Moulding shops with horizontal injection presses of 50 to 280 t need a traverse take-out robot that stands on the fixed platen. In one mould opening it lifts out the moulding and its runner, carries them clear of the press and releases each where the shop wants it, at any point along the traverse. The moulding is taken upright and laid down flat. Today an operator reaches in, and cycle times drift.

A specialist maker will build 300 a year and sell them through dealers, whose two fitters have a workshop crane. The maker cuts, folds, welds and machines metal in small batches. Tooling for the whole product may cost €8,000, and its longest machine table takes 2 m. Factory cost should stay near €4,500.

The hall is indoors, at 5 to 40 °C, with oil mist. If air or power fails, a raised arm must stay up. The press may close only when the arms are clear.

| Target or limit | Value |
|---|---|
| Load on the moulding side, with tool | 3 kg, centred up to 100 mm from its mounting face |
| Runner | 0.5 kg |
| Traverse | at least 1,100 mm; 1,000 mm in 1.4 s or less |
| Moulding tool's reach from the middle of the mounting holes | 600 mm forward, 450 mm below the platen's top |
| Runner grip's reach | 330 mm forward, 450 mm below |
| Mould open to arms clear | 3 s |
| Height above the platen | 1,500 mm |
| Length across the press, moving parts included | 2,300 mm |
| Mass | 200 kg |
| Supply | 220 V single-phase, 600 W; air at 0.49 MPa |
| Platen | four M12 holes at 320 x 156 mm; front edge 100 mm ahead of their middle |
| Press signals | EUROMAP 67, 50 poles |

**Design reasoning**

**What the press asks**

Here x runs along the traverse, y along the press (forward is negative) and z up from the platen. Three load cases matter:

- Carriage at the far end, both arms forward. About 62 kg moves, an estimate still to be weighed.
- Arm fully lowered, its forward stroke stalled against the mould. The force acts about a metre below its guides.
- Air lost with the arm up.

**Where a servo earns its price**

Release at any point needs free positioning on the traverse only. In and out of the mould, each stroke of an arm needs only two end positions.

| Choice | Option | Verdict |
|---|---|---|
| Traverse | rodless air cylinder | only fixed stops; loses |
| | servo and belt | chosen |
| Lifts and forward strokes | four more servos | four more motors, drives and moving cables for two positions each; loses on cost |
| | air cylinders with stops | chosen |
| Arms | telescopic | lower, but each needs a second guide and a belt; 1,500 mm of headroom makes that unnecessary |
| | single-stage, 700 mm lift | chosen; top at 497 + 848 = 1,345 mm |
| Forward guides | profile rails on milled seats | stiffer, but long seats must be machined on the frame |
| | two 20 mm shafts shared by both arms | chosen on cost |

**Beam and pedestal**

The beam is a 200 x 100 x 6 tube, 1,670 long, so it fits the 2 m table. Its width follows from two 20 mm rails 152 apart. The pedestal carries it out to x = 510. With the carriage at x = 1,120, its load adds 610 N x 610 mm / 115,000 mm³ = 3 MPa.

Tube faces are not flat enough for rails. Two bars are welded on, stress-relieved with the tube, then milled to a seat and shoulder for each rail. The pedestal's top plate is also faced after welding.

The far carriage tips the foot about its right edge with roughly 830 N m. Over 345 mm that is 2.4 kN on two M12 screws.

**A belt that stands still**

An open 25 mm belt is fixed at both ends of the beam, and the motor rides on the carriage. A fixed motor would spare the carriage 2.5 kg of 62, but needs an end pulley and twice the belt. The 400 W motor drives a 10:1 reducer and a 40-tooth pulley: 3000 / 10 / 60 x 0.2 m = 1 m/s.

The belt is tensioned to 720 N. Two spans load the reducer's shaft with about 1.4 kN; its taper bearings take 3 kN.

**Two arms in one frame**

An aluminium frame stands forward from the carriage. Moulding and runner slides share its shafts, 225 apart. With the runner slide forward and the other back, their bush flanges clear by 3 mm.

A stalled forward stroke pushes with the full bore, 0.49 x 314 mm² = 154 N. The moulding cylinder lies 72 mm above the shafts, so its slide feels 154 N x 1.10 m = 170 N m. Each shaft therefore carries two ball bushes per slide, 80 apart: 170 / 0.08 / 2 = 1.06 kN a bush, against a static rating of about 1.4 kN. The cylinder rods float in their anchors, because the shafts spring.

Each arm is a 40 x 25 section with a 15 mm rail, running through two blocks on the slide. A clamp on the rail meets an 80 mm absorber and sets the depth. A spring-extended pin reaches 8 mm under the raised arm's foot, so the arm stays up without air.

The pin holds only a raised arm. With a closed valve alone, a torn hose would drop an arm halfway down on whoever reaches into the mould. So the flow control in each lift cylinder's lower port has a check valve built in. Only the air that draws the pin back opens it, through a 4 mm hose from the lock, and an open guard cuts that air.

**Force needed and force at hand**

Cylinder figures include a tenth for seal friction.

| Axis | Needs | Has |
|---|---|---|
| Traverse | 62 kg x 2.5 m/s² + 40 N for seals = 195 N | 1.27 x 10 x 0.9 / 0.0318 = 359 N |
| Moulding lift | (5.5 + 3) kg x 9.81 = 83 N | 25 mm bore, rod side: 182 N |
| Runner lift | about 52 N | 182 N |
| Moulding stroke, 150 mm in 0.4 s | 14 kg x 3.75 m/s² = 53 N | 20 mm bore, rod side: 116 N |
| Runner stroke, 100 mm in 0.4 s | 10.5 kg x 2.5 m/s² = 26 N | 116 N |
| Wrist, tool upright | 29.4 N x 0.128 m = 3.8 N m | 355 N x 19.8 mm = 7.0 N m |
| Wrist, tool level | 29.4 N x 9 mm = 0.3 N m | 3.7 N m |

A 20 mm lift cylinder would leave only 33 N to accelerate the loaded arm; 25 mm leaves 99 N.

**Pieces for 300 a year**

The tooling money rules out moulds for the slides, so they are screwed together from milled pieces. It does allow a die for the arm section.

| Pieces | Material | Process and what it asks |
|---|---|---|
| Pedestal, box hangers | mild steel S235 | cut from plate; the hangers are folded, the pedestal is welded, its top faced afterwards |
| Beam, rail bars | mild steel S235 | sawn stock, welded, relieved, milled |
| Hood, box, trays, caps | steel DC01 | laser-cut, folded; seams welded on covers |
| Carriage, slides, wrist body | aluminium 6061-T6 | milled; both bushes of a shaft sit in one bore |
| Frame profiles, arms | aluminium 6063-T6 | extruded, sawn, drilled in jigs |
| Belt bracket, rod anchors | mild steel S235 | milled, nickel-plated |
| Clamp stops, tool plate, jaws | steel C45 | milled, nickel-plated |
| Rod sleeves, idler pins | steel C45 | turned |
| Wrist guide | cast iron | milled; runs greased |

Rails, shafts, bushes, cylinders, absorbers, valves, motor, reducer and drag chains are bought.

**One air hose across the press**

Ten valves and a dump valve ride under the carriage hood. Sixteen air lines start there, so the traverse chain carries one 10 mm hose with the motor, encoder and signal cables. Two chains follow the forward strokes and two the lifts. The control box hangs behind the beam and carries the EUROMAP 67 socket. "Mould may close" runs through relays that the arms' up switches, or the carriage's zone switch once past the guard, work by wire.

**Building and servicing**

1. Weld and face the pedestal; screw on the finished beam, then rails and blocks.
2. Build the carriage and frame sides, and screw them to the blocks.
3. Lay the belt round the wheels on their open plate, lower that plate through the carriage's window, then clamp the belt.
4. Assemble shafts, slides and arms on trestles, and slide them into the frame as one unit.
5. Add motor, stops, valves, box, chains and lines; covers go on last.

For service, with the hood off and the belt unclamped, four M6 screws free the plate with motor, reducer, pulley and idlers.

**Check against the brief**

| Target | Verdict |
|---|---|
| 3 kg at 100 mm | met at rest: 7.0 N m against 3.8 upright, 3.7 against 0.3 level; lifting upright, the flow controls must keep acceleration under 8 m/s², to be tested |
| Runner 0.5 kg | lift met; grip to be tested |
| Traverse | met: 1,226 mm against 1,100 |
| Release at any point | the servo stops anywhere, but outside the press the arms lower only over the last 510 mm; the buyer is still to say if that is enough |
| Taken upright, laid flat | met: the wrist turns 90° |
| 1,000 mm in 1.4 s | 1.2 s at about 5 m/s², to be tested with the real mass |
| Moulding reach | met: 670 forward against 600, 532 below against 450, with the depth stop at its top |
| Runner reach | met: 372 forward against 330, 530 below against 450, same setting |
| 3 s in the mould | planned 2.8 s with 572 mm lifts, 2.93 s with the 620 mm that the depth asks; to be tested |
| Height | met: 1,345 mm against 1,500 |
| Length | met: about 2,060 mm against 2,300 |
| Mass | estimated 170 kg; to be weighed |
| Supply | voltage and air met; power about 400 / 0.85 + 96 / 0.88 = 580 W continuous, with higher peaks in acceleration, to be tested; twice the rated torque at full speed would draw 800 / 0.85 + 109 = 1,050 W, so the drive must hold it to the rated value there |
| Raised arm stays up | met by the pin: 83 N on 10 mm of steel is about 1 MPa in shear; release and catch to be tested |
| Press closes only with the arms clear | wired through the switches; to be tested on a press |
| 5 to 40 °C, oil mist | to be tested; the box's vents still need a filter |
| Platen holes, press socket | met: four 14 mm holes at 320 x 156, foot 95 mm ahead of their middle against 100; 50 poles |
| Tooling, €4,500 | not costed, which must be done before release; served by one servo, air-driven arms, round shafts and folded sheet |

Weak spots I accept:

- At a full 154 N stall the tool yields by about 10 mm, half from the shafts and half from the arm. At 30 N it is about 2 mm.
- At the far end the traverse chain's loop runs about 155 mm past the beam's cap.
- With the depth stops at their first setting, the arms go down 572 mm, not 700. That reaches only 404 and 402 mm below the platen, so this one stays open: the stops must go up at least 48 mm.

Before release, the check valves in the lift cylinders' lower ports are to be tested with the loaded arm halfway down, the pin's air off and the lift hose pulled off.

design.py (build123d, millimetres) builds the pieces and their assembly, and ends with product, the parts list, where each made piece names the folder of its shop programs. Its other words: bodies: what moves as one, the first standing still; joins: how the copies of a body hold; joints: a tree, each at 0 in the pose drawn; stops: copies that meet at the end of a range; loops: pins that close a linkage; couples: gears, screws, belts and cables; followers: pushed along until they touch; cables: drawn only; order: each copy with the way it comes from, and how far; show: about six seconds of the product at work; stands: false if it is held, hung or bolted down; mounted: what a wall, door or bench holds; edge: stands at a table's edge; yearly: how many are made in a year; spec: the ratings, loads, sizes and flows of such a product; drives: what moves each axis; tools: tool points with their payload; unit: two parts of one bought reducer or screw. Part 1 of 5:

FILE: design.py
"""Single-servo traverse take-out robot with two pneumatic arms."""
import math
from collections import namedtuple
from functools import cache

from build123d import *

X, Y, Z = (1, 0, 0), (0, 1, 0), (0, 0, 1)
LEFT, FRONT, DOWN = (-1, 0, 0), (0, -1, 0), (0, 0, -1)
SIDES = (-1, 1)
CUT = Mode.SUBTRACT

# Screws: a set names its standard, its size, the way the shanks point and where the heads bear.
Screws = namedtuple("Screws", "kind d length way points")
CAP, BUTTON = "ISO4762", "ISO7380"
PITCH = {3: 0.5, 4: 0.7, 5: 0.8, 6: 1, 8: 1.25, 10: 1.5}
CLEAR = {3: 3.4, 4: 4.5, 5: 5.5, 6: 6.6, 8: 9, 10: 11}
SINK = {4: 8, 5: 9.5, 6: 11, 8: 14}
HEAD = {CAP: {3: (5.5, 3, 2.5), 4: (7, 4, 3), 5: (8.5, 5, 4), 6: (10, 6, 5), 8: (13, 8, 6), 10: (16, 10, 8)},
        BUTTON: {3: (5.7, 1.65, 2), 4: (7.6, 2.2, 2.5), 5: (9.5, 2.75, 3), 6: (10.5, 3.3, 4)}}  # across, high, key
CLINCH_HOLE, CLINCH_SHANK, CLINCH_D, CLINCH_H = 5.4, 1.4, 7.9, 2  # self-clinching nut S-M4-2
LEAD_IN = 0.5
THIN, SHEET, STOUT = 1.5, 2, 6  # covers; trays and brackets; hangers and feet
G18 = (9.73, 0.907)  # G1/8 air port

# Axes
TRAVERSE = (-90, 1136)
KICKS = (150, 100)  # product arm, runner arm
LIFT, FLIP, GRIP, LOCK = 700, 90, 10, 10
AIR = 0.49  # N/mm2

# Profile rails: width, height, waist, screw hole, counterbore and its depth; block height, gap, width, lengths, hole pitches, thread and its depth
Guide = namedtuple("Guide", "w h waist hole head sink top gap wide long steel along across thread deep")
GUIDE_20 = Guide(20, 17.5, 14.6, 6, 9.5, 8.5, 30, 4.6, 44, 77.5, 50.5, 36, 32, 5, 6)
GUIDE_15 = Guide(15, 15, 11, 4.5, 7.5, 5.3, 28, 4.3, 34, 61.4, 39.4, 26, 26, 4, 5)
RAIL_PITCH = 60

# Pedestal: origin on the platen, under the middle of the foot
FOOT_L, FOOT_W, FOOT_T = 370, 190, 15
FOOT_HOLES, FOOT_HOLE = (320, 156), 14  # M12 into the platen
FOOT_PINS, FOOT_PIN = (100, 156), 7
PEDESTAL_W, PEDESTAL_T, PEDESTAL_H = 124, 6, 306
LEFT_EDGE, RIGHT_EDGE = (-167, -102), (178, 510)  # x at the foot and at the top
LEFT_INSET, RIGHT_INSET = 20, 30
SADDLE_X, SADDLE_Y, SADDLE_T, SADDLE_PLATE = (-166, 640), (-64, 130), 12, 15  # faced flat after welding

# Beam: origin on its top, over the middle of the foot
BEAM_X, BEAM_Y, BEAM_W, BEAM_H, BEAM_WALL, BEAM_R = (-295, 1375), 34, 200, 100, 6, 12
BEAM_BACK = BEAM_Y + BEAM_W / 2
BEAM_Z = PEDESTAL_H + SADDLE_T + BEAM_H
BEAM = Pos(0, 0, BEAM_Z)
PAD_BAR, PAD_Y, SEAT, SHOULDER = (25, 10), (-11, 14), 5, 2.5  # bars welded on the tube; each rail's seat and datum shoulder are milled into them
RAIL_YS = (BEAM_Y - 76, BEAM_Y + 76)
RAIL_X, RAIL_L, RAIL_HOLES = 547, 1590, 27
PAD_L = RAIL_L + 10
NOSE = [(0.5, 0), (120, -59, 32), (112, -110, 8), (2, -BEAM_H - THIN)]  # end cap, from the beam's top edge
NOSE_LAP, NOSE_W, NOSE_REAR = 25, BEAM_W + 2, (-14, -30)  # room for the tube's tolerance; the screw in the rear side
NOSES = [Pos(x, BEAM_BACK - NOSE_W / 2, 0) * Rot(0, 0, turn) for x, turn in zip(BEAM_X[::-1], (0, 180))]
BELT_Y, BELT_Z, BELT_W, BELT_X = 20, 20, 25, (-276, 1307)  # HTD 5M, on edge, teeth forward
BELT_PITCH, BELT_BACK, BELT_LAND, BELT_TOOTH, BELT_TEETH = 5, 1.2, 0.6, 2, 334  # the loop round the pulley takes 87 more than the straight run
CLAMP_L, CLAMP_T = 40, 6
CLAMP_XS, BELT_TOP = (BELT_X[0] + CLAMP_L / 2, BELT_X[1] - CLAMP_L / 2), BELT_Z + BELT_W / 2
BELT_REAR = BELT_Y + BELT_BACK
HOLDER_X, HOLDER_YS, HOLDER_ZS = (1254, BELT_X[1]), (29, 50, 70), (BELT_TOP, 28, 10)  # steps from the belt back: wall, body, foot
TAKE_UP = 14  # nearly three teeth. The belt is drawn to 720 N, the drive's peak pull
BRACKET_X, BRACKET_Y, BRACKET_H, BRACKET_WALL = (1322, 1364), (2, 68), 49, 6
END_BAR_X, END_BAR_Y, END_BAR_T = (1318, 1373), (-26, 96), 6
ANCHOR_X, ANCHOR_W, ANCHOR_STOP, ANCHOR_DIP, ANCHOR_HEEL = (-320, -232), 40, (-308, 54), 26, (-292, 2)  # fixed belt end and overrun stop
BUFFER_D, BUFFER_L, BUFFER_STUD, BUFFER_AT = 25, 30, 8, (43, 42)  # on fixed brackets, 12 clear of the carriage at each end of its travel
BUFFERS = [((ANCHOR_STOP[0], *BUFFER_AT), X), ((BRACKET_X[0], *BUFFER_AT), LEFT)]
DOG, DOG_YS = (40, 12, 15), (-11, 4)  # length, width, height; the lane for home and zone, and the lane for the limits
DOGS = [(-64, DOG_YS[0]), (-182, DOG_YS[1]), (1196, DOG_YS[1])]  # home, out of the zone switch's reach with the carriage on its buffer; the two limits, which trip 1 past the travel
ZONE_X = (700, 1236)  # over this strip the arms are past the press's guard
TRAY_X, TRAY_WALL_X, TRAY_Z, TRAY_Y = (890, 1460), 1345, -116, 250  # its floor runs on behind the end cap
FILTER_AT = (-60, BEAM_BACK, -60)
NUT_BAR, NUT_BAR_XS, NUT_BAR_YS = (25, 12), (-145, 516, 602, 75, 295), (-38, 100)  # the pedestal's side hides two holes of the front one; inside the beam
BEAM_SCREWS = Screws(CAP, 10, 30, Z, [(x, y, -BEAM_H - SADDLE_T) for y, count in zip(NUT_BAR_YS, (3, 5)) for x in NUT_BAR_XS[:count]])
RAIL_SCREWS = Screws(CAP, 5, 20, DOWN, [(RAIL_X + RAIL_PITCH * (k - RAIL_HOLES // 2), y, SEAT + GUIDE_20.h - GUIDE_20.sink) for y in RAIL_YS for k in range(RAIL_HOLES)])
NOSE_SCREWS = Screws(BUTTON, 4, 8, Z, [(-16, 60 * s, -BEAM_H - THIN) for s in SIDES])
NOSE_REAR_SCREWS = Screws(BUTTON, 4, 8, FRONT, [(x + s * NOSE_REAR[0], BEAM_BACK + THIN, NOSE_REAR[1]) for x, s in zip(BEAM_X, SIDES)])
CLAMP_SCREWS = Screws(CAP, 5, 16, Y, [(x + 10 * s, BELT_Y - BELT_LAND - CLAMP_T, BELT_Z) for x in CLAMP_XS for s in SIDES])
TENSION_SCREWS = Screws(CAP, 6, 35, LEFT, [(BRACKET_X[0] + BRACKET_WALL, 39, 19)])
HOLDER_SCREWS = Screws(CAP, 6, 16, DOWN, [(sum(HOLDER_X) / 2 + 13.5 * s, sum(HOLDER_YS[1:]) / 2, HOLDER_ZS[2]) for s in SIDES])
BRACKET_SCREWS = Screws(CAP, 6, 20, DOWN, [(sum(BRACKET_X) / 2 + 7 * s, y, END_BAR_T + BRACKET_WALL) for y in (12, 51) for s in SIDES])
ANCHOR_SCREWS = Screws(CAP, 6, 30, DOWN, [(CLAMP_XS[0] + 9 * s, BELT_REAR + 26, BELT_TOP - 8.5) for s in SIDES])
DOG_SCREWS = Screws(CAP, 4, 16, DOWN, [(12 * s, 0, DOG[2] - 5) for s in SIDES])
ZONE_SCREWS = DOG_SCREWS._replace(points=[(sum(ZONE_X) / 2 + 250 * k, DOG_YS[0], DOG[2] - 5) for k in (-1, 0, 1)])
TRAY_SCREWS = Screws(BUTTON, 6, 10, FRONT, [(x, BEAM_BACK + SHEET, -70) for x in (920, 1120, 1320)])
FILTER_SCREWS = Screws(BUTTON, 6, 10, FRONT, [(FILTER_AT[0] + 34 * s, BEAM_BACK + SHEET, FILTER_AT[2] + 25) for s in SIDES])

# Control box
BOX_AT, BOX_L, BOX_H = (406, 131, 77), 472, 203
BOX_LOW, BOX_DEEP, BOX_STEP, BOX_LIP = 159, 249, 63, 20
BOX = Pos(*BOX_AT)
HANGER_XS, HANGER_W, HANGER_L, HANGER_H = (80, 380), 40, 90, 115
HANGER_Y = BEAM_BACK - BOX_AT[1]
FAN_AT, FAN_S, FAN_T, FAN_HOLES, FAN_BORE = (BOX_L, 57, 135), 80, 38, 71.5, 76
BUTTON_AT, BUTTON_D = (BOX_L, 72, 26), 16
ROCKER_AT, ROCKER = (BOX_L, 110, 32), (22, 28)
TRAVERSE_Y, LANES = 213, (-16, -8, 2, 14)  # the traverse chain, and in it: motor, encoder, signals, air
GLANDS = [((0, 120, 40), LEFT), ((0, 120, 76), LEFT), *(((x, TRAVERSE_Y + lane - BOX_AT[1], BOX_H), Z) for x, lane in zip((264, 226, 188), LANES))]  # mains, pressure switch, one for each lane but the air's
PENDANT = ((0, 224, 105), LEFT)
PRESS_AT, PRESS_FLANGE, PRESS_HOLES, PRESS_CUT, PRESS_T = (0, 172, 135), (56, 102), (42, 92), (48, 74), 4  # EUROMAP 67 socket, 50 poles
GLAND_D, VENTS = 20, (8, 14, 5, 70)  # vents: count, pitch, width, length
PANEL_X, PANEL_Y, PANEL_H, PANEL_FOOT, PANEL_T = (14, 456), 12, 160, 42, 4
EAR, TERMINAL_PITCH = 3, 9.5
UNITS = {"Servo drive": (362, 134, 160, 44, 130), "Power supply": (395, 58, 55, 90, 100), "Controller": (112, 128, 170, 56, 40),
         "Mains filter": (239.5, 130, 40, 45, 30), "Breaker": (48, 52, 36, 80, 68), "Contactor": (115, 52, 45, 76, 82), "Safety relay": (322, 60, 45, 100, 121)}  # x, z, length, height, depth
RELAY_AT, RELAY_BOARD, RELAY_HOLES = (222, 52), (130, 80), (120, 70)
BOARD_T, BOARD_HOLE, STANDOFF, STUD = 2, 3.2, 20, 6
HANGER_SCREWS = Screws(CAP, 6, 16, FRONT, [(x, HANGER_Y + STOUT, BOX_H + z) for x in HANGER_XS for z in (62, 100)])
BOX_SCREWS = Screws(BUTTON, 5, 16, DOWN, [(x, y, BOX_H + STOUT) for x in HANGER_XS for y in (35, 78)])
COVER_SCREWS = Screws(BUTTON, 4, 8, FRONT, [(x, y, z) for x in (25, BOX_L / 2, BOX_L - 25) for y, z in ((BOX_DEEP, BOX_H - 13), (BOX_LOW, 13))])
PANEL_SCREWS = Screws(BUTTON, 4, 6, Z, [(x, 32, 0) for x in (85, 222, 295)])
UNIT_SCREWS = Screws(BUTTON, 4, 8, FRONT, [(x + s * (length / 2 + 5.5), PANEL_Y + EAR, z) for x, z, length, *_ in UNITS.values() for s in SIDES])
EARTH_SCREWS = Screws(BUTTON, 4, 6, FRONT, [(22, PANEL_Y, 22)])
SHELL_STUD, COVER_STUD = Screws(BUTTON, 4, 12, Z, [(30, 80, 0)]), Screws(BUTTON, 4, 12, FRONT, [(70, BOX_LOW, 42)])  # earth studs, on bare metal
FAN_SCREWS = Screws(CAP, 4, 45, LEFT, [(BOX_L + FAN_T + 3, FAN_AT[1] + a * FAN_HOLES / 2, FAN_AT[2] + b * FAN_HOLES / 2) for a in SIDES for b in SIDES])
PRESS_SCREWS = Screws(BUTTON, 4, 10, X, [(-PRESS_T, PRESS_AT[1] + a * PRESS_HOLES[0] / 2, PRESS_AT[2] + b * PRESS_HOLES[1] / 2) for a in SIDES for b in SIDES])
RELAY_POSTS = [(RELAY_AT[0] + a * RELAY_HOLES[0] / 2, PANEL_Y, RELAY_AT[1] + b * RELAY_HOLES[1] / 2) for a in SIDES for b in SIDES]
RELAY_SCREWS = Screws(BUTTON, 3, 8, FRONT, [(x, y + STANDOFF + BOARD_T, z) for x, y, z in RELAY_POSTS])

# Carriage and kick frame: origin on the guide blocks
HOME_X, CARRIAGE_Z = -16, BEAM_Z + SEAT + GUIDE_20.top
CARRIAGE = Pos(HOME_X, 0, CARRIAGE_Z)
BLOCK_X = 78
PROFILE_X, PROFILE_W, PROFILE_H, PROFILE_Y, PROFILE_CORE, PORT_THREAD = 140, 40, 80, (-831, 111), 6.8, 18
FRAME_IN, FRAME_OUT = PROFILE_X - PROFILE_W / 2, PROFILE_X + PROFILE_W / 2
SLOT_ZS, SLOT_W, SLOT_LIP, SLOT_DEEP, SLOT_ROOM = (20, 60), 8, 4.5, 12.2, 16  # slot 8
PLATE_T, PLATE_Y = 12, (-70, 165)
DOWEL, DOWEL_L, FRAME_DOWELS = 6, 16, [(FRAME_IN - PLATE_T, y, PROFILE_H / 2) for y in (-50, 100)]  # they place each profile on its cheek and carry its moment
DOWEL_SLOT, DOWEL_DEEP = 8, 4  # the rear dowel lies in a slot along the profile, which takes up the scatter of their distance
SHAFT_D, SHAFT_X, SHAFT_Z, SHAFT_SEAT, SHAFT_PLATE_T = 20, 80, 44, 4, 20
SHAFT_Y = (PROFILE_Y[0] - SHAFT_SEAT, PLATE_Y[0] - SHAFT_PLATE_T + SHAFT_SEAT)
SHAFT_XS = [SHAFT_X * s - HOME_X for s in SIDES]
END_Y = PROFILE_Y[0] - PLATE_T
CAP_Y = (PROFILE_Y[0], -856, -897)  # rim, start of the taper, face
CAP_FACE_X, CAP_FACE_Z, CAP_RIM, CAP_TAPER = 136, (18, 49), (-THIN, PROFILE_H + THIN), (CAP_Y[1] - 2, CAP_Y[2] + 3)
DRIVE_Y, PULLEY_TEETH, PULLEY_FLANGE, PULLEY_W, REDUCTION = 63, 40, 70, 28, 10
PULLEY_R = PULLEY_TEETH * BELT_PITCH / math.pi / 2
WHEEL_Z = BELT_Z + BEAM_Z - CARRIAGE_Z
IDLER_X, IDLER_D, IDLER_W = 68, 60, 27  # the least diameter for the back of a steel-cord belt
IDLER_Y = BELT_REAR + IDLER_D / 2
BEARING = (12, 24, 6, 15.8)  # 6901: bore, outside, width, inner ring
BEARING_GAP, BEARING_SEAT, IDLER_BORE, PIN_HEAD, PIN_SEAT = 11, BEARING[1] - 0.01, 21, 2, 12
PIN_D, PIN_Z = BEARING[0] - 0.01, (-BEARING_GAP / 2 - BEARING[2], PIN_SEAT - 0.5 - WHEEL_Z)
DRIVE_WINDOW = [(24, 27), (40, 16), (101, 16), (101, 85), (40, 85), (24, 100)]  # right half: reducer, pulley and idlers lift out through it on their plate
DRIVE_FLANGE, DRIVE_TOP, DRIVE_PLAY = (208, (14, 105)), 21, 0.1
GEARBOX_L, GEARBOX_SPIGOT, GEARBOX_PCD, MOTOR_S, MOTOR_L, MOTOR_PCD = 100, 40, 52, 60, 118, 70
MOTOR_TORQUE, MOTOR_RPM = 1.27, 3000
MOTOR_SOCKETS = (72, 96)  # power, encoder
DRIVE_SHAFT, DRIVE_SHAFT_L, KEY = 14, 35, (5, 20)
HUB_D, HUB_Z = 38, (80, 94)  # the reducer's slit hub grips the motor's shaft
TRAVERSE_SWITCHES = [(-30, DOG_YS[0]), (90, DOG_YS[0]), (-55, DOG_YS[1]), (55, DOG_YS[1])]  # home, zone, the two limits
SWITCH_D, SWITCH_Z = 12, (-18, 24)
HOOD_H, HOOD_Y, HOOD_SKIRT = 322, (-92, 330), 16
HOOD = [(HOOD_Y[0], PROFILE_H + 0.5), (HOOD_Y[0], 150, 300), (-42, HOOD_H, 70), (HOOD_Y[1], HOOD_H, 100), (HOOD_Y[1], HOOD_SKIRT)]
HOOD_IN = FRAME_OUT - THIN
WINDOW_YS, WINDOW_Z, WINDOW, BLANK_T = (13, 54), 224, 31, 3
PORT_Y, PORT_Z = (156, 250), (52, 90)  # cable openings in the deck
SKIRT_GAP, SKIRT_AT = ((149, 304), 118), (315, 106)  # open below: the hood lifts off over cables and chain shelf
DECK_Y, DECK_H, DECK_Z = (140, 326), 120, PLATE_T + SHEET
LUG_Y, LUG_W, LUG_H, LUG_FOOT = 15, 20, 30, 9
ISLAND_AT, ISLAND_L, AIR_INLET, HOLD_INLET, EJECTOR_AT, EJECTOR_PORTS = (5, 240), 226, (104, 15), (-104, 0), (146, 284), (-20, -7, 6)
DUMP_AT, DUMP_PORTS, DUMP_H = (0, 123), ((-32, 10), (-14, 10), (0, 6)), 35  # x and tube of: supply, outlet, tap on the supply
VALVE_XS = [19 * (4.5 - k) for k in range(10)]  # two lifts, two kicks, wrist, gripper, two locks, tool air, vacuum
VALVE_PORTS = 4 * [(8, SIDES)] + 2 * [(6, SIDES)] + 3 * [(6, (-1,))] + [(6, (1,))]  # tube and open ports; the others are plugged
COILS = [(x, turn) for k, x in enumerate(VALVE_XS) for turn in (0, 180)[:2 if k < 5 else 1]]  # the five closed-centre valves have two coils
IO_AT, IO_BOARD, IO_HOLES = (0, -29), (180, 80), (168, 70)
IO_STANDOFF, SWITCH_LEAD_Z = 30, SWITCH_Z[1] + 12  # the traverse switches' leads bend over under the board, clear of its pins
IO_ROWS, IO_SOCKET_Y = {1: (len(COILS) + 1, 9), -1: (14, 11)}, 34  # count and pitch of the sockets for coils and for switches
KICK_TRAY_X, KICK_TRAY_Y, KICK_TRAY_Z = -290, (-800, 100), 23
SHELF_Y, SHELF_X, SHELF_Z = (165, 300), 206, 88.5  # carries the traverse chain's end
BLOCK_SCREWS = Screws(CAP, 5, 12, DOWN, [(s * BLOCK_X + a * GUIDE_20.along / 2, y + b * GUIDE_20.across / 2, PLATE_T - 5.2) for s in SIDES for y in RAIL_YS for a in SIDES for b in SIDES])
CHEEK_SCREWS = Screws(CAP, 6, 20, Z, [(s * (FRAME_IN - PLATE_T / 2), y, 6.5) for s in SIDES for y in (-30, 20, 70)])
FRAME_SCREWS = Screws(CAP, 6, 20, X, [(FRAME_IN - 9, y, z) for y in (-8, 45, 96) for z in SLOT_ZS])
SHAFT_PLATE_SCREWS = Screws(CAP, 6, 35, Y, [(s * (FRAME_IN - PLATE_T / 2), PLATE_Y[0] - SHAFT_PLATE_T, z) for s in SIDES for z in (24, 68)])
REAR_SHAFT_SCREWS = Screws(CAP, 8, 20, FRONT, [(x, PLATE_Y[0] - 8.5, SHAFT_Z) for x in SHAFT_XS])
END_SCREWS = Screws(CAP, 8, 25, Y, [*((s * PROFILE_X, END_Y, z) for s in SIDES for z in SLOT_ZS), *((x, END_Y, SHAFT_Z) for x in SHAFT_XS)])
CAP_SCREWS = Screws(BUTTON, 4, 8, DOWN, [(s * 110, END_Y + PLATE_T / 2 - 1, PROFILE_H + THIN) for s in SIDES])
GEARBOX_SCREWS = Screws(CAP, 5, 16, Z, [(a * GEARBOX_PCD / 8 ** 0.5, DRIVE_Y + b * GEARBOX_PCD / 8 ** 0.5, 5.5) for a in SIDES for b in SIDES])
MOTOR_SCREWS = Screws(CAP, 4, 16, DOWN, [(a * MOTOR_PCD / 8 ** 0.5, DRIVE_Y + b * MOTOR_PCD / 8 ** 0.5, PLATE_T + GEARBOX_L + 7) for a in SIDES for b in SIDES])
HUB_SCREWS = Screws(CAP, 4, 12, Y, [(12.5, -5, sum(HUB_Z) / 2)])
IDLER_SCREWS = Screws(CAP, 6, 20, DOWN, [(s * IDLER_X, IDLER_Y, DRIVE_TOP) for s in SIDES])
DRIVE_SCREWS = Screws(CAP, 6, 20, DOWN, [(s * x, y, DRIVE_TOP) for x, y in ((10, 20), (BLOCK_X, 98)) for s in SIDES])
DUMP_SCREWS = Screws(BUTTON, 4, 10, DOWN, [(DUMP_AT[0] + 47 * s, DUMP_AT[1], PLATE_T + EAR) for s in SIDES])
DECK_SCREWS = Screws(BUTTON, 6, 12, DOWN, [(x, 153, DECK_Z) for x in (-100, 0, 100)])
VALVE_SCREWS = Screws(BUTTON, 4, 8, DOWN, [*((ISLAND_AT[0] + s * (ISLAND_L / 2 + 6), ISLAND_AT[1], DECK_Z + EAR) for s in SIDES), *((EJECTOR_AT[0], EJECTOR_AT[1] + s * 33, DECK_Z + EAR) for s in SIDES)])
IO_POSTS = [(IO_AT[0] + a * IO_HOLES[0] / 2, IO_AT[1] + b * IO_HOLES[1] / 2, PLATE_T) for a in SIDES for b in SIDES]
IO_SCREWS = Screws(BUTTON, 3, 8, DOWN, [(x, y, z + IO_STANDOFF + BOARD_T) for x, y, z in IO_POSTS])
LUG_SCREWS = Screws(CAP, 6, 20, DOWN, [(s * PROFILE_X, LUG_Y, PROFILE_H + LUG_FOOT) for s in SIDES])
HOOD_SCREWS = Screws(BUTTON, 4, 8, LEFT, [(FRAME_OUT, LUG_Y, PROFILE_H + 22)])
SHELF_SCREWS = Screws(BUTTON, 4, 6, LEFT, [(HOOD_IN + SHEET, y, SKIRT_AT[1]) for y in (180, 220, 290)])
SKIRT_SCREWS = Screws(BUTTON, 4, 6, LEFT, [(FRAME_OUT, *SKIRT_AT)])
KICK_TRAY_SCREWS = Screws(BUTTON, 6, 12, X, [(-FRAME_OUT - SHEET, y, SLOT_ZS[1]) for y in (-780, -560, -170, 70)])
BLANK_SCREWS = Screws(BUTTON, 3, 6, LEFT, [(FRAME_OUT, WINDOW_YS[0], WINDOW_Z + 21), (FRAME_OUT, WINDOW_YS[1] + 42, WINDOW_Z)])

# Slides and arms: origin on the front face of the arm, level with the kick shafts
ARM_YS, ARM_Z = (-485, -260), CARRIAGE_Z + SHAFT_Z
ARMS = [Pos(0, y, ARM_Z) for y in ARM_YS]
ARM_W, ARM_D, ARM_WALL, ARM_RIB, ARM_ENDS = 40, 25, 3, (14, 6), (-108, 848)
ARM_REAR_RIB = 9  # the foot's screws have 1.5 diameters of thread in it
ARM_RAIL_Z, ARM_RAIL_L, ARM_RAIL_HOLES = 374, 940, 16
SLIDE_Y = (-GUIDE_15.top, 24)  # front and back of the housings
SLIDE_FRONT = SLIDE_Y[0] - PLATE_T
SLIDE_TOP, SLIDE_LOW, SLIDE_BOTTOM, WING_X, WING_Z, TOWER_X, GAP_X = 86, -52, -84, 101, 30, 27, 24
LEFT_X, RIGHT_X, LEG_X, LEG_Z = -64, 66, -86, 123
LIFT_BLOCK_ZS, OVAL = (53, -51), (64, 24, 3, 5, 14)  # oval boss: width, height, rise, z, hole
BUSH_D, BUSH_L, BUSH_FLANGE, BUSH_FT, BUSH_HOLES = 32, 42, 42, 8, 30.4  # LMK20
BOSS_Y = 66  # a second bush on each shaft, 80 behind the first, carries the arm's moment
CYLINDER_X, ABSORBER_AT = 45, (-44, -10)
Ram = namedtuple("Ram", "bore stroke tube cap nose nose_l rod neck thread pitch thread_l")  # round cylinders after ISO 6432
RAM_CAP, RAM_DEAD = 17, 64
LIFT_RAM = Ram(25, 750, 26.5, 30, 22, 22, 10, 28, 10, 1.25, 22)
KICK_RAMS = [Ram(20, stroke, 24, 28, 22, 20, 8, 24, 8, 1.25, 20) for stroke in (160, 125)]
LIFT_OUT, KICK_OUT = 19, 5  # the stop collars end each stroke before a piston bottoms
NOSE_NUT, NOSE_SHELF, NOSE_ROOM, STEADY_L = (27, 6), 12, 36, 20  # across flats and high; the lift's nut lies in a counterbore, and a rubber bush steadies the barrel
SLEEVE_D, SLEEVE_HEAD, SLEEVE_FLOAT = 14, (22, 5), (0.5, 0.1)  # the arm hangs on a sleeve nut that floats in its foot, sideways and along
KICK_X, KICK_ZS, KICK_BAR_Y, KICK_BAR_H, KICK_FOOT_T = 144, (72, -70), (-2, 8), 32, 8
LONG_D, LONG_BODY, LONG_STROKE, LONG_TOP = 20, 120, 80, 192  # descent absorber
SHORT_D, SHORT_BODY, SHORT_CAP, FINE = 14, 60, 8, 1.5
SHORT_NUT, COLLAR_L = (19, 6), 18  # the collar meets the load 1 before the absorber's stroke ends
POST_X, POST_Y, POST_W, POST_FLANGE, POST_H = -158, 47, 46, 24, 306
CHAIN_XS, CHAIN_ARM_Z = (-214, -272), 190  # the two kick chains
FOOT_PLATE_X, FOOT_PLATE_Y, FOOT_LUG = (-58, 60), -25, (36, 8, 40)
RAMP, RAMP_Y = 9, -8  # the ramp pushes an unpowered lock pin aside
FLAG_X, FLAG_TIP, FLAG_GAP = (-62, -38), -45, 2  # the inductive up switch senses a steel flag on the foot
HAND_Z = ARM_ENDS[0] - PLATE_T
LOCK_T, LOCK_AT, LOCK_S, LOCK_L, LOCK_PIN, LOCK_OUT = 8, (5, HAND_Z - 6), 32, 40, 10, 22
LOCK_X = LEFT_X - LOCK_T
LOCK_PORT, SENSOR_Z = (LOCK_X - 12, LOCK_AT[0]), (-105, -88)
HOLD_PORT, HOLD_TAP = (16, 34), (LOCK_PORT[0], LOCK_PORT[1] + 9.5)  # the lift's check valve: reach and height of its pilot port, and the tap at the lock that feeds it
HANGER_X, HANGER_Z = 52, (616, 735)  # carries the upright chain's moving end
STOP_Z, STOP_H, STOP_X, STOP_FRONT, STOP_SPLIT, TONGUE = 684, 36, 16, -34, 2, (-58, -17.5, 14)
STOP_HEEL, STOP_GAP = -30, 1.5  # the jaw rocks on its heel, so that the screws press it on the rail
DESCENT = STOP_Z - LONG_TOP + LONG_STROKE  # with the stops as they are set
STOP_ZS, STOP_RISE = (STOP_Z, STOP_Z + STOP_H), ARM_ENDS[1] - STOP_Z - STOP_H
RAIL_RIB, RIB_PLAY, RAIL_GAP = (-10.1, -8.8), 0.2, 0.4  # the stop hooks into the ball tracks
TIE_ZS, TUBE_AT, REED_D, REED_L = (135, 375, 655), (39, -16.5), 6, 22
LIFT_BLOCK_SCREWS = Screws(CAP, 4, 12, Y, [(a * GUIDE_15.across / 2, SLIDE_FRONT + 4.5, z + b * GUIDE_15.along / 2) for z in LIFT_BLOCK_ZS for a in SIDES for b in SIDES])
BUSH_SCREWS = Screws(CAP, 5, 25, Y, [(s * SHAFT_X + a * BUSH_HOLES / 2, SLIDE_FRONT - 3, b * BUSH_HOLES / 2) for s in SIDES for a in SIDES for b in SIDES])
REAR_BUSH_SCREWS = Screws(CAP, 5, 16, FRONT, [(x, BOSS_Y + 3, z) for x, _, z in BUSH_SCREWS.points])
LOW_SCREWS = Screws(CAP, 5, 20, Y, [(s * x, SLIDE_FRONT, -60) for s in SIDES for x in (31, 58)])
LOCK_PLATE_SCREWS = Screws(CAP, 5, 16, X, [(LOCK_X, 12, z) for z in (-76, -60)])
LOCK_SCREWS = Screws(CAP, 4, 45, X, [(LOCK_X - LOCK_L, LOCK_AT[0] + 11 * s, LOCK_AT[1] + 11 * s) for s in SIDES])
SENSOR_SCREWS = Screws(CAP, 3, 25, Y, [(LOCK_X + LOCK_T / 2, SLIDE_Y[0] - 17, z) for z in (SENSOR_Z[0] + 4, SENSOR_Z[1] - 4)])
KICK_ARM_SCREWS = Screws(CAP, 5, 16, LEFT, [(RIGHT_X + KICK_FOOT_T, y, z) for y, z in ((-21, 0), (18, 8))])
POST_SCREWS = Screws(CAP, 5, 16, DOWN, [((LEG_X + LEFT_X) / 2, y, LEG_Z + STOUT) for y in (-14, 12)])
ARM_RAIL_SCREWS = Screws(CAP, 4, 16, Y, [(0, GUIDE_15.sink - GUIDE_15.h, ARM_RAIL_Z + RAIL_PITCH * (k - (ARM_RAIL_HOLES - 1) / 2)) for k in range(ARM_RAIL_HOLES)])
FOOT_SCREWS = Screws(CAP, 6, 20, FRONT, [(0, ARM_D + FOOT_LUG[1], ARM_ENDS[0] + z) for z in (12, 30)])
FLAG_SCREWS = Screws(BUTTON, 3, 8, Y, [(x, FOOT_PLATE_Y - THIN, HAND_Z + 4.5) for x in (-52, -43)])
CHAIN_HANGER_SCREWS = Screws(BUTTON, 4, 8, FRONT, [(0, ARM_D + SHEET, z) for z in (630, 720)])
STOP_SCREWS = Screws(CAP, 6, 25, LEFT, [(STOP_X - 6, -21.5, STOP_Z + STOP_H / 2 + 9 * s) for s in SIDES])

# Kick anchors and absorber brackets: origin over a slot of the right profile, z away from it
SLOT_X = HOME_X + PROFILE_X
SHOE, SHOE_WEB = (32, 40, 9), 8
DAMPER_AT, ROD_SLOT = (-32, 30), (23, 39)
KICK_SLEEVE_D, KICK_SLEEVE_HEAD, KICK_WASHER = 12, (18, 4), (8.4, 24, 2)  # each kick rod floats in the slot on a sleeve nut, and follows its slide as the shafts spring
ROD_SLOT_W = KICK_SLEEVE_D + 2 * SLEEVE_FLOAT[0]
ROD_ANCHOR_Y, DAMPER_GAP = 36, 48
SHOE_SCREWS = Screws(CAP, 6, 20, DOWN, [(0, 13 * s, SHOE[2]) for s in SIDES])

# Wrist and gripper
HANDS = [arm * Pos(0, 0, HAND_Z) for arm in ARMS]
WRIST_W, WRIST_Y, WRIST_HEAD, WRIST_FORK, WRIST_LEG, WRIST_SLOT = 50, (-25, 24), 32, -150, 8, 18
WRIST_RAM_S, WRIST_RAM_L, WRIST_RAM_Y, WRIST_RAM_HOLES, WRIST_BORE = 45, 84, 1, 32.5, 32
WRIST_STROKE, WRIST_SPARE, WRIST_SHIM = 40, 2, 0.5  # the flip takes 36 of the stroke; shims fill the cylinder's pocket
WRIST_SHELF = -WRIST_HEAD - WRIST_RAM_L - WRIST_SHIM
PIVOT, PIVOT_R, PIVOT_PIN, PIVOT_BUSH = (-7, -218), 18, 8, 10
TIGHT = 0.02  # holes for pressed pins are reamed this much under size
CRANK, LINK_L, LINK_T, LINK_W, LINK_EYE, LINK_PIN, LINK_BUSH = (23, -11), 54, 8, 9, 14, 6, 8
LINK_ROOM = LINK_T + 0.6  # between the cheeks of tool plate and clevis: the link keeps the thickness of its plate, within 0.35
CRANK_AT = (PIVOT[0] + CRANK[0], PIVOT[1] + CRANK[1])
CLEVIS_Z = CRANK_AT[1] + math.sqrt(LINK_L ** 2 - (CRANK_AT[0] - WRIST_RAM_Y) ** 2)
CLEVIS, CLEVIS_SLOT = (16, 16, 22, 7), 8  # width, depth, length above and below the pin
WAY_T, WAY_Z, WAY_PLAY, WAY_SINK = 6, (-184, -117), 0.15, 2.5  # the clevis slides on a greased guide, which takes the link's side thrust off the rod
WAY_FACE = WRIST_RAM_Y - CLEVIS[1] / 2 - WAY_PLAY
WAY_SEAT = WAY_FACE - WAY_T
TOOL_W, TOOL_Z, TOOL_T, TOOL_HOLES = 56, (-23, 41), 8, [(20 * s, z) for s in SIDES for z in (-17, 9, 25)]  # M5 for the tool
TOOL_MIDDLE = (-1, 25)  # two more in the upright groove
TOOL_CROSS, TOOL_GROOVE = (20, 8, 9), 2  # the grooves that place the tool: upright width, level width and its height; depth
TOOL_Y, TOOL_LUG, LINK_SLOT, LUG_BACK = -PIVOT_R - 1.5, WRIST_W - 2 * WRIST_LEG - 0.2, 10, CRANK[0] + 8
LEG_X_AT, STOP_THREAD, LEG_NOTCH = (WRIST_W - WRIST_LEG) / 2, 9, (7.5, 50)  # a stop screw with lock nut in each leg sets the tool upright and level
UNIONS, UNION_Z, UNION_D = [(45, -13), (62, 20)], -74, 12
WRIST_SCREWS = Screws(CAP, 6, 50, DOWN, [(a * WRIST_RAM_HOLES / 2, WRIST_RAM_Y + b * WRIST_RAM_HOLES / 2, 5.5) for a in SIDES for b in SIDES])
FORK_SCREWS = Screws(CAP, 6, 45, Z, [(x, y, WRIST_FORK) for x, y, _ in WRIST_SCREWS.points[1::2]])
WAY_SCREWS = Screws(BUTTON, 4, 10, FRONT, [(0, WAY_FACE - WAY_SINK, z) for z in (-124, -136)])
UNION_SCREWS = Screws(BUTTON, 4, 8, LEFT, [(WRIST_W / 2 + SHEET, y, -124) for y in (-12, 3)])
UPRIGHT_SCREWS = Screws(CAP, 4, 45, FRONT, [(LEG_X_AT, PIVOT[0] + TOOL_Y + 45, PIVOT[1] + 33)])
LEVEL_SCREWS = Screws(CAP, 4, 16, DOWN, [(-LEG_X_AT, PIVOT[0] + 12, PIVOT[1] + TOOL_Y + 16)])
DROP_Y, DROP_T, DROP_BLOCK, DROP_L, GRIPPER_W, GRIPPER_D, GRIPPER_Z = -28, 6, 16, 165, 26, 20, (-65, -110, -128, -175)  # top, seam, slot, bottom
GRIPPER_Y = DROP_Y + DROP_T + GRIPPER_D / 2
JAW_Z, JAW_L, JAW_T, JAW_OPEN, JAW_PIN, CAM_PIN, CAM_PLUG, CAM_Z, TONGUE_T = -167, 40, 10, 15, 5, 4, 5, 24, 3
JAW_LAP, JAW_LAPS = 0.05, (-16, 7)  # the jaws are halved where they cross, and thinned beside the rod
TIP_W, TIP_Z, TOOTH_PITCH, TOOTH_DEEP = 20, -27, 2.5, 1.1  # wide tips with pointed teeth across the kick's pull
TOOTH_YS = [TOOTH_PITCH * k for k in range(-3, 4)]
DROP_SCREWS = WRIST_SCREWS._replace(length=20)
BLADE_SCREWS = Screws(CAP, 5, 16, Y, [(7 * s, DROP_Y, -DROP_BLOCK / 2) for s in SIDES])
GRIPPER_SCREWS = Screws(BUTTON, 4, 12, Y, [(8.5 * s, DROP_Y, z) for z in (-105, -119) for s in SIDES])

# Drag chains. Link: pitch, width, height, side plate, largest bend. Chain: first pin, the way it runs and the way it bends,
# last pin along and across, number of links, travel of its axis
Link = namedtuple("Link", "pitch w h plate turn")
WIDE, NARROW, LINK_FLOOR = Link(33, 54, 32, 3, 25), Link(40, 36, 24, 2.5, 30), 1.5
INSERT_D, INSERT_L = 9, 5  # bosses with M4 steel inserts in the end links
Chain = namedtuple("Chain", "name link start run bend along across count travel")
WIDE_UP, NARROW_UP = WIDE.h / 2 + LINK_FLOOR, NARROW.h / 2 + LINK_FLOOR
TRAVERSE_CHAIN = Chain("traverse", WIDE, (HOME_X + SHELF_X, TRAVERSE_Y, CARRIAGE_Z + SHELF_Z - WIDE_UP), X, DOWN, 750, CARRIAGE_Z + SHELF_Z - BEAM_Z - TRAY_Z - 2 * WIDE_UP, 33, TRAVERSE)
KICK_CHAINS = [Chain(name, WIDE, (x, y + POST_Y - WIDE.pitch / 2, ARM_Z + CHAIN_ARM_Z - WIDE_UP), FRONT, DOWN, along, SHAFT_Z + CHAIN_ARM_Z - KICK_TRAY_Z - 2 * WIDE_UP, count, (0, kick))
               for name, x, y, along, count, kick in zip(("product kick", "runner kick"), CHAIN_XS, ARM_YS, (-86, -10), (22, 26), KICKS)]
LIFT_CHAINS = [Chain(name, NARROW, (POST_X + SHEET + NARROW_UP, y + POST_Y, ARM_Z + 300), Z, X, 392, HANGER_X - POST_X - 2 * SHEET - 2 * NARROW_UP, 17, (0, LIFT))
               for name, y in zip(("product lift", "runner lift"), ARM_YS)]
CHAINS = [TRAVERSE_CHAIN, *KICK_CHAINS, *LIFT_CHAINS]


# ---------------------------------------------------------------- features
def at(point, way=Z, side=None):
    """A place whose z points the given way, and whose x points to side."""
    return Plane(origin=point, x_dir=side or (Y if way[0] else X), z_dir=way).location


def outline(corners):
    """A face from corners (u, v) or (u, v, radius)."""
    ends = []
    for before, here, after in zip([corners[-1], *corners], corners, [*corners[1:], corners[0]]):
        p = Vector(*here[:2])
        a, b = (Vector(*before[:2]) - p).normalized(), (Vector(*after[:2]) - p).normalized()
        half, r = math.radians(a.get_angle(b)) / 2, here[2] if len(here) > 2 else 0
        ends.append((p + a * (r / math.tan(half)), p + (a + b).normalized() * (r / math.sin(half) - r), p + b * (r / math.tan(half))) if r else (p,))
    arcs = [Edge.make_three_point_arc(*e) for e in ends if len(e) > 1]
    lines = [Edge.make_line(a[-1], b[0]) for a, b in zip(ends, [*ends[1:], ends[0]]) if (a[-1] - b[0]).length > 1e-5]
    return Face(Wire(arcs + lines))


def oblong(us, vs, r=0):
    return [(us[0], vs[0], r), (us[1], vs[0], r), (us[1], vs[1], r), (us[0], vs[1], r)]


def about(size, middle=0):
    return (middle - size / 2, middle + size / 2)


def prism(axis, corners, span, mode=Mode.ADD):
    """Extrudes an outline along X (drawn in y, z), Y (in x, z) or Z (in x, y)."""
    plane = {X: Plane.YZ, Y: Plane.XZ, Z: Plane.XY}[axis]
    extrude(Pos(Vector(axis) * span[0]) * (plane * outline(corners)), span[1] - span[0], dir=axis, mode=mode)


def block(xs, ys, zs, mode=Mode.ADD):
    prism(Z, oblong(xs, ys), zs, mode)


def rounds(points, way, d, length, mode=Mode.ADD):
    with Locations(*(at(p, way) for p in points)):
        Cylinder(d / 2, length, align=(Align.CENTER, Align.CENTER, Align.MIN), mode=mode)


def holes(points, way, d, depth, lead_in=0):
    rounds(points, way, d, depth, CUT)
    if lead_in:
        with Locations(*(at(p, way) for p in points)):
            Cone(d / 2 + lead_in, d / 2, lead_in, align=(Align.CENTER, Align.CENTER, Align.MIN), mode=CUT)


def turned(profile, mode=Mode.ADD):
    """Revolves a profile of (radius, z) about z."""
    revolve(Plane.XZ * outline(profile), Axis.Z, mode=mode)


def hexagon(af):
    return [(af / 3 ** 0.5 * math.cos(k * math.pi / 3), af / 3 ** 0.5 * math.sin(k * math.pi / 3)) for k in range(6)]


def folded(line, t, r=None):
    """The section of a bent sheet: line is one face, the metal lies to its left. A third figure is that bend's outer radius."""
    near, far = [], []
    ways = [(Vector(*b[:2]) - Vector(*a[:2])).normalized() for a, b in zip(line, line[1:])]
    for p, a, b in zip(line, [ways[0], *ways], [*ways, ways[-1]]):
        shift, turn = Vector(0, 0, 1).cross(a + b) * (t / (1 + a.dot(b))), a.cross(b).Z
        outer = p[2] if len(p) > 2 else (r or t) + t
        radii = (0, 0) if abs(turn) < 1e-6 else (outer, outer - t) if turn > 0 else (outer - t, outer)
        near.append((*p[:2], radii[0]))
        far.append((p[0] + shift.X, p[1] + shift.Y, radii[1]))
    return near + far[::-1]


def moved(screws, place):
    """The same set, seen from another origin."""
    return screws._replace(points=[tuple((place * Pos(*p)).position) for p in screws.points], way=tuple(round(v) for v in (Rot(*place.orientation) * Pos(*screws.way)).position))


def clearance(screws, sink=0):
    """Clearance holes, with counterbores that start sink behind the heads' faces."""
    holes(screws.points, screws.way, CLEAR[screws.d], screws.length)
    if sink:
        holes(screws.points, tuple(-v for v in screws.way), SINK[screws.d], sink)


def tapped(screws, past=None):
    """Tapped holes: blind, with room for the tap's lead, or open and running on past the tips."""
    pitch = PITCH[screws.d]
    holes(screws.points, screws.way, screws.d, screws.length + (2 * pitch if past is None else past))
    if past is None:
        holes(screws.points, screws.way, round(screws.d - pitch, 1), screws.length + 5 * pitch)


def clinched(screws):
    """Holes for the clinch nuts that give sheet its threads."""
    holes(screws.points, screws.way, CLINCH_HOLE, screws.length)


# ---------------------------------------------------------------- drag chain layout
@cache
def headings(chain, travel=0):
    """The way each link points: a straight run that sags, a half turn at the links' stops, and the run back."""
    link, start, sag = chain.link, chain.count / 2, 0
    for _ in range(60):
        ways = [sag + min(max((k + 1 - start) * link.turn, 0), 180 - sag) for k in range(chain.count)]
        start += (chain.along - travel - sum(link.pitch * math.cos(math.radians(w)) for w in ways)) / link.pitch / 2
        sag += math.degrees((chain.across - sum(link.pitch * math.sin(math.radians(w)) for w in ways)) / link.pitch / (start + 4))
    return ways


def bends(chain, travel=0):
    """The angle at each pin."""
    ways = [0, *headings(chain, travel), 180]
    return [b - a for a, b in zip(ways, ways[1:])]


@cache
def flexing(chain):
    """The pins that turn within the travel."""
    low, high = chain.travel
    return [k for k, angles in enumerate(zip(*(bends(chain, low + (high - low) * n / 8) for n in range(9)))) if max(angles) - min(angles) > 0.001]


def link_places(chain):
    """The first end link, the links between, the last end link."""
    places, u, v = [], -chain.link.pitch, 0
    for way in [0, *headings(chain), 180]:
        places.append(at(chain.start, tuple(Vector(chain.run).cross(Vector(chain.bend))), chain.run) * Pos(u, v) * Rot(0, 0, way))
        u, v = u + chain.link.pitch * math.cos(math.radians(way)), v + chain.link.pitch * math.sin(math.radians(way))
    return places


def link_inserts(link):
    return [(link.pitch / 2, -link.h / 2 - LINK_FLOOR, s * link.w / 6) for s in SIDES]


def end_screws(chain, end, origin=Location()):
    """The two screws of a chain's first (0) or last (-1) link, seen from origin."""
    screws = Screws(BUTTON, 4, 6, Y, [(x, y - SHEET, z) for x, y, z in link_inserts(chain.link)])
    return moved(screws, origin.inverse() * link_places(chain)[end])


# ---------------------------------------------------------------- pedestal and beam
def make_foot():
    with BuildPart() as foot:
        prism(Z, oblong(about(FOOT_L), about(FOOT_W), 4), (0, FOOT_T))
        for (length, width), d in ((FOOT_HOLES, FOOT_HOLE), (FOOT_PINS, FOOT_PIN)):
            holes([(a * length / 2, b * width / 2, 0) for a in SIDES for b in SIDES], Z, d, FOOT_T)
    return foot.part


def make_pedestal_side():
    with BuildPart() as side:
        prism(Y, [(LEFT_EDGE[0], FOOT_T), (RIGHT_EDGE[0], FOOT_T), (RIGHT_EDGE[1], PEDESTAL_H), (LEFT_EDGE[1], PEDESTAL_H)], about(PEDESTAL_T))
    return side.part


def slope(edge):
    return math.atan2(PEDESTAL_H - FOOT_T, edge[1] - edge[0])


def web(edge):
    length = (PEDESTAL_H - FOOT_T - PEDESTAL_T * math.cos(slope(edge))) / math.sin(slope(edge))
    block((0, length), about(PEDESTAL_W - 2 * PEDESTAL_T), (0, PEDESTAL_T))


def web_place(edge, inset):
    return Pos(edge[0] + inset / math.sin(slope(edge)), 0, FOOT_T) * Rot(0, -math.degrees(slope(edge)), 0)


def make_left_web():
    with BuildPart() as plate:
        web(LEFT_EDGE)
        holes([(40, 0, 0)], Z, 20, PEDESTAL_T)  # vents the welded box
    return plate.part


def make_right_web():
    with BuildPart() as plate:
        web(RIGHT_EDGE)
    return plate.part


def make_saddle():
    with BuildPart() as saddle:
        prism(Z, oblong(SADDLE_X, SADDLE_Y, 4), (0, SADDLE_T))
        clearance(moved(BEAM_SCREWS, Pos(0, 0, BEAM_H + SADDLE_T)))
    return saddle.part


def make_beam():
    with BuildPart() as beam:
        prism(X, oblong(about(BEAM_W, BEAM_Y), (-BEAM_H, 0), BEAM_R), BEAM_X)
        prism(X, oblong(about(BEAM_W - 2 * BEAM_WALL, BEAM_Y), (BEAM_WALL - BEAM_H, -BEAM_WALL), BEAM_R - BEAM_WALL), BEAM_X, CUT)
        clearance(BEAM_SCREWS)
        for screws in (RAIL_SCREWS, BRACKET_SCREWS, HOLDER_SCREWS, ANCHOR_SCREWS, ZONE_SCREWS, TRAY_SCREWS, FILTER_SCREWS, NOSE_REAR_SCREWS, *(moved(DOG_SCREWS, Pos(*dog)) for dog in DOGS),
                       moved(HANGER_SCREWS, BEAM.inverse() * BOX), *(moved(NOSE_SCREWS, nose) for nose in NOSES)):
            tapped(screws, past=2)
    return beam.part


def make_rail_pad():
    """Both are milled in one set-up after welding, with the beam bolted down as on its saddle."""
    flank, top = GUIDE_20.w / 2, SEAT + SHOULDER
    with BuildPart() as pad:
        prism(X, [(PAD_Y[0], 0), (PAD_Y[1], 0), (PAD_Y[1], top), (flank, top), (flank, SEAT), (PAD_Y[0], SEAT)], about(PAD_L, RAIL_X))
        tapped(moved(RAIL_SCREWS, Pos(0, -RAIL_YS[0], 0)), past=0)
    return pad.part


def make_nut_bar():
    width, thick = NUT_BAR
    with BuildPart() as bar:
        prism(Z, oblong((min(NUT_BAR_XS) - width, max(NUT_BAR_XS) + width), about(width), 3), (0, thick))
        holes([(x, 0, 0) for x in NUT_BAR_XS], Z, BEAM_SCREWS.d, thick)
    return bar.part


def make_beam_cap():
    with BuildPart() as cap:
        prism(Y, folded([(-NOSE_LAP, NOSE[-1][1]), *NOSE[::-1]], THIN), about(NOSE_W))
        clearance(NOSE_SCREWS)
    return cap.part


def beam_cap_side():
    prism(Y, [(-NOSE_LAP, 0), *NOSE, (-NOSE_LAP, NOSE[-1][1])], about(THIN))


def make_beam_cap_front():
    with BuildPart() as side:
        beam_cap_side()
    return side.part


def make_beam_cap_rear():
    with BuildPart() as side:
        beam_cap_side()
        holes([(NOSE_REAR[0], -THIN / 2, NOSE_REAR[1])], Y, CLEAR[4], THIN)
    return side.part


def make_end_bar():
    with BuildPart() as bar:
        prism(Z, oblong(END_BAR_X, END_BAR_Y, 3), (0, END_BAR_T))
        clearance(BRACKET_SCREWS)
    return bar.part


def make_belt_bracket():
    top = END_BAR_T + BRACKET_H
    with BuildPart() as bracket:
        prism(Z, oblong(BRACKET_X, BRACKET_Y, 2), (END_BAR_T, top))
        prism(Z, oblong((BRACKET_X[0] + BRACKET_WALL, BRACKET_X[1] - BRACKET_WALL), (BRACKET_Y[0] - 10, BRACKET_Y[1] - BRACKET_WALL), 9.5), (END_BAR_T + BRACKET_WALL, top), CUT)
        clearance(BRACKET_SCREWS)
        clearance(TENSION_SCREWS)
        holes([(BRACKET_X[1], y, z) for _, y, z in TENSION_SCREWS.points], LEFT, SINK[6], BRACKET_WALL + 1)  # the screw and its key pass here
        holes([BUFFERS[1][0]], X, BUFFER_STUD, BRACKET_WALL + 1)
    return bracket.part


def make_belt_holder():
    """Slides on the beam while the belt is drawn tight, and is then screwed down through its slots."""
    with BuildPart() as holder:
        for y, z in zip(HOLDER_YS, HOLDER_ZS):
            block(HOLDER_X, (BELT_REAR, y), (0, z))
        for x, y, z in HOLDER_SCREWS.points:
            prism(Z, oblong(about(CLEAR[6] + TAKE_UP, x), about(CLEAR[6], y), CLEAR[6] / 2), (0, z), CUT)
        tapped(CLAMP_SCREWS)
        tapped(moved(TENSION_SCREWS, Pos(-TAKE_UP / 2, 0, 0)))
    return holder.part

def make_belt_anchor():
    """Its heel is relieved over the end cap, and its top under the buffer."""
    (left, right), (heel, relief), (stop, top) = ANCHOR_X, ANCHOR_HEEL, ANCHOR_STOP
    with BuildPart() as anchor:
        prism(Y, [(left, relief), ANCHOR_HEEL, (heel, 0), (right, 0), (right, BELT_TOP), (BELT_X[0], BELT_TOP), (BELT_X[0], ANCHOR_DIP), (stop, ANCHOR_DIP), ANCHOR_STOP, (left, top)], (BELT_REAR, BELT_REAR + ANCHOR_W))
        tapped(CLAMP_SCREWS)
        clearance(ANCHOR_SCREWS, sink=9)
        holes([BUFFERS[0][0]], LEFT, BUFFER_STUD, stop - left)
    return anchor.part


def make_home_dog():
    """One marks home, two more the limits."""
    length, width, height = DOG
    with BuildPart() as dog:
        prism(Z, oblong(about(length), about(width), 2), (0, height))
        clearance(DOG_SCREWS, sink=5)
    return dog.part


def make_zone_strip():
    with BuildPart() as strip:
        block(ZONE_X, about(DOG[1], DOG_YS[0]), (0, DOG[2]))
        clearance(ZONE_SCREWS, sink=5)
    return strip.part


def make_chain_tray():
    with BuildPart() as tray:
        prism(X, folded([(BEAM_BACK, -58), (BEAM_BACK, TRAY_Z - SHEET), (TRAY_Y, TRAY_Z - SHEET), (TRAY_Y, TRAY_Z + 20)], SHEET), TRAY_X)
        block((TRAY_WALL_X, TRAY_X[1]), (BEAM_BACK, BEAM_BACK + 12), (TRAY_Z - SHEET, 0), CUT)
        clearance(TRAY_SCREWS)
        clearance(end_screws(TRAVERSE_CHAIN, -1, BEAM))
    return tray.part


# ---------------------------------------------------------------- control box
def make_box_shell():
    with BuildPart() as shell:
        deep, low = BOX_DEEP - SHEET, BOX_LOW - SHEET
        prism(X, folded([(deep, BOX_H - BOX_LIP), (deep, BOX_H), (0, BOX_H), (0, 0), (low, 0), (low, BOX_LIP)], SHEET), (SHEET, BOX_L - SHEET))
        clinched(COVER_SCREWS)
        clearance(BOX_SCREWS)
        clearance(PANEL_SCREWS)
        clearance(SHELL_STUD)
        holes([p for p, way in GLANDS if way == Z], DOWN, GLAND_D + 0.4, SHEET)
    return shell.part


def box_end(x):
    prism(X, [(0, 0, 4), (BOX_LOW, 0, 2), (BOX_LOW, BOX_STEP, 2), (BOX_DEEP, BOX_STEP, 4), (BOX_DEEP, BOX_H, 2), (0, BOX_H, 4)], (x, x + SHEET))


def make_box_left_end():
    count, pitch, width, length = VENTS
    with BuildPart() as end:
        box_end(0)
        for k in range(count):
            prism(X, oblong(about(width, 35 + k * pitch), about(length, FAN_AT[2]), width / 2), (0, SHEET), CUT)
        holes([p for p, way in (*GLANDS, PENDANT) if way == LEFT], X, GLAND_D + 0.4, SHEET)
        prism(X, oblong(about(PRESS_CUT[0], PRESS_AT[1]), about(PRESS_CUT[1], PRESS_AT[2]), 2), (0, SHEET), CUT)
        clinched(PRESS_SCREWS)
    return end.part


def make_box_right_end():
    with BuildPart() as end:
        box_end(BOX_L - SHEET)
        holes([FAN_AT], LEFT, FAN_BORE, SHEET)
        clinched(FAN_SCREWS)
        holes([BUTTON_AT], LEFT, BUTTON_D + 0.2, SHEET)
        block((BOX_L - SHEET, BOX_L), about(ROCKER[0] + 0.2, ROCKER_AT[1]), about(ROCKER[1] + 0.2, ROCKER_AT[2]), CUT)
    return end.part


def make_box_cover():
    with BuildPart() as cover:
        prism(X, folded([(BOX_LOW, 2), (BOX_LOW, BOX_STEP), (BOX_DEEP, BOX_STEP), (BOX_DEEP, BOX_H - 2)], SHEET), (SHEET + 0.5, BOX_L - SHEET - 0.5))
        clearance(COVER_SCREWS)
        clearance(COVER_STUD)
    return cover.part


def make_box_hanger():
    here = Pos(-HANGER_XS[0], 0, -BOX_H)
    with BuildPart() as hanger:
        prism(X, folded([(HANGER_Y, HANGER_H), (HANGER_Y, 0), (HANGER_L, 0)], STOUT), about(HANGER_W))
        clearance(moved(HANGER_SCREWS, here))
        clearance(moved(BOX_SCREWS, here))
    return hanger.part


def make_gear_panel():
    with BuildPart() as panel:
        prism(X, folded([(PANEL_Y - PANEL_T, PANEL_H), (PANEL_Y - PANEL_T, SHEET), (PANEL_FOOT, SHEET)], PANEL_T), PANEL_X)
        for screws in (PANEL_SCREWS, UNIT_SCREWS, EARTH_SCREWS):
            tapped(screws, past=0)
        holes(RELAY_POSTS, FRONT, 3, PANEL_T)
    return panel.part


def board(size, pitches):
    prism(Z, oblong(about(size[0]), about(size[1]), 2), (0, BOARD_T))
    holes([(a * pitches[0] / 2, b * pitches[1] / 2, 0) for a in SIDES for b in SIDES], Z, BOARD_HOLE, BOARD_T)


def make_relay_board():
    with BuildPart() as pcb:
        board(RELAY_BOARD, RELAY_HOLES)
    return pcb.part


def make_io_board():
    with BuildPart() as pcb:
        board(IO_BOARD, IO_HOLES)
    return pcb.part


# ---------------------------------------------------------------- carriage and kick frame
def drive_window(play=0):
    corners = [(x, y, 8) for x, y in DRIVE_WINDOW]
    border = outline(corners + [(-x, y, r) for x, y, r in corners[::-1]]).outer_wire()
    return Face(border.offset_2d(-play) if play else border)
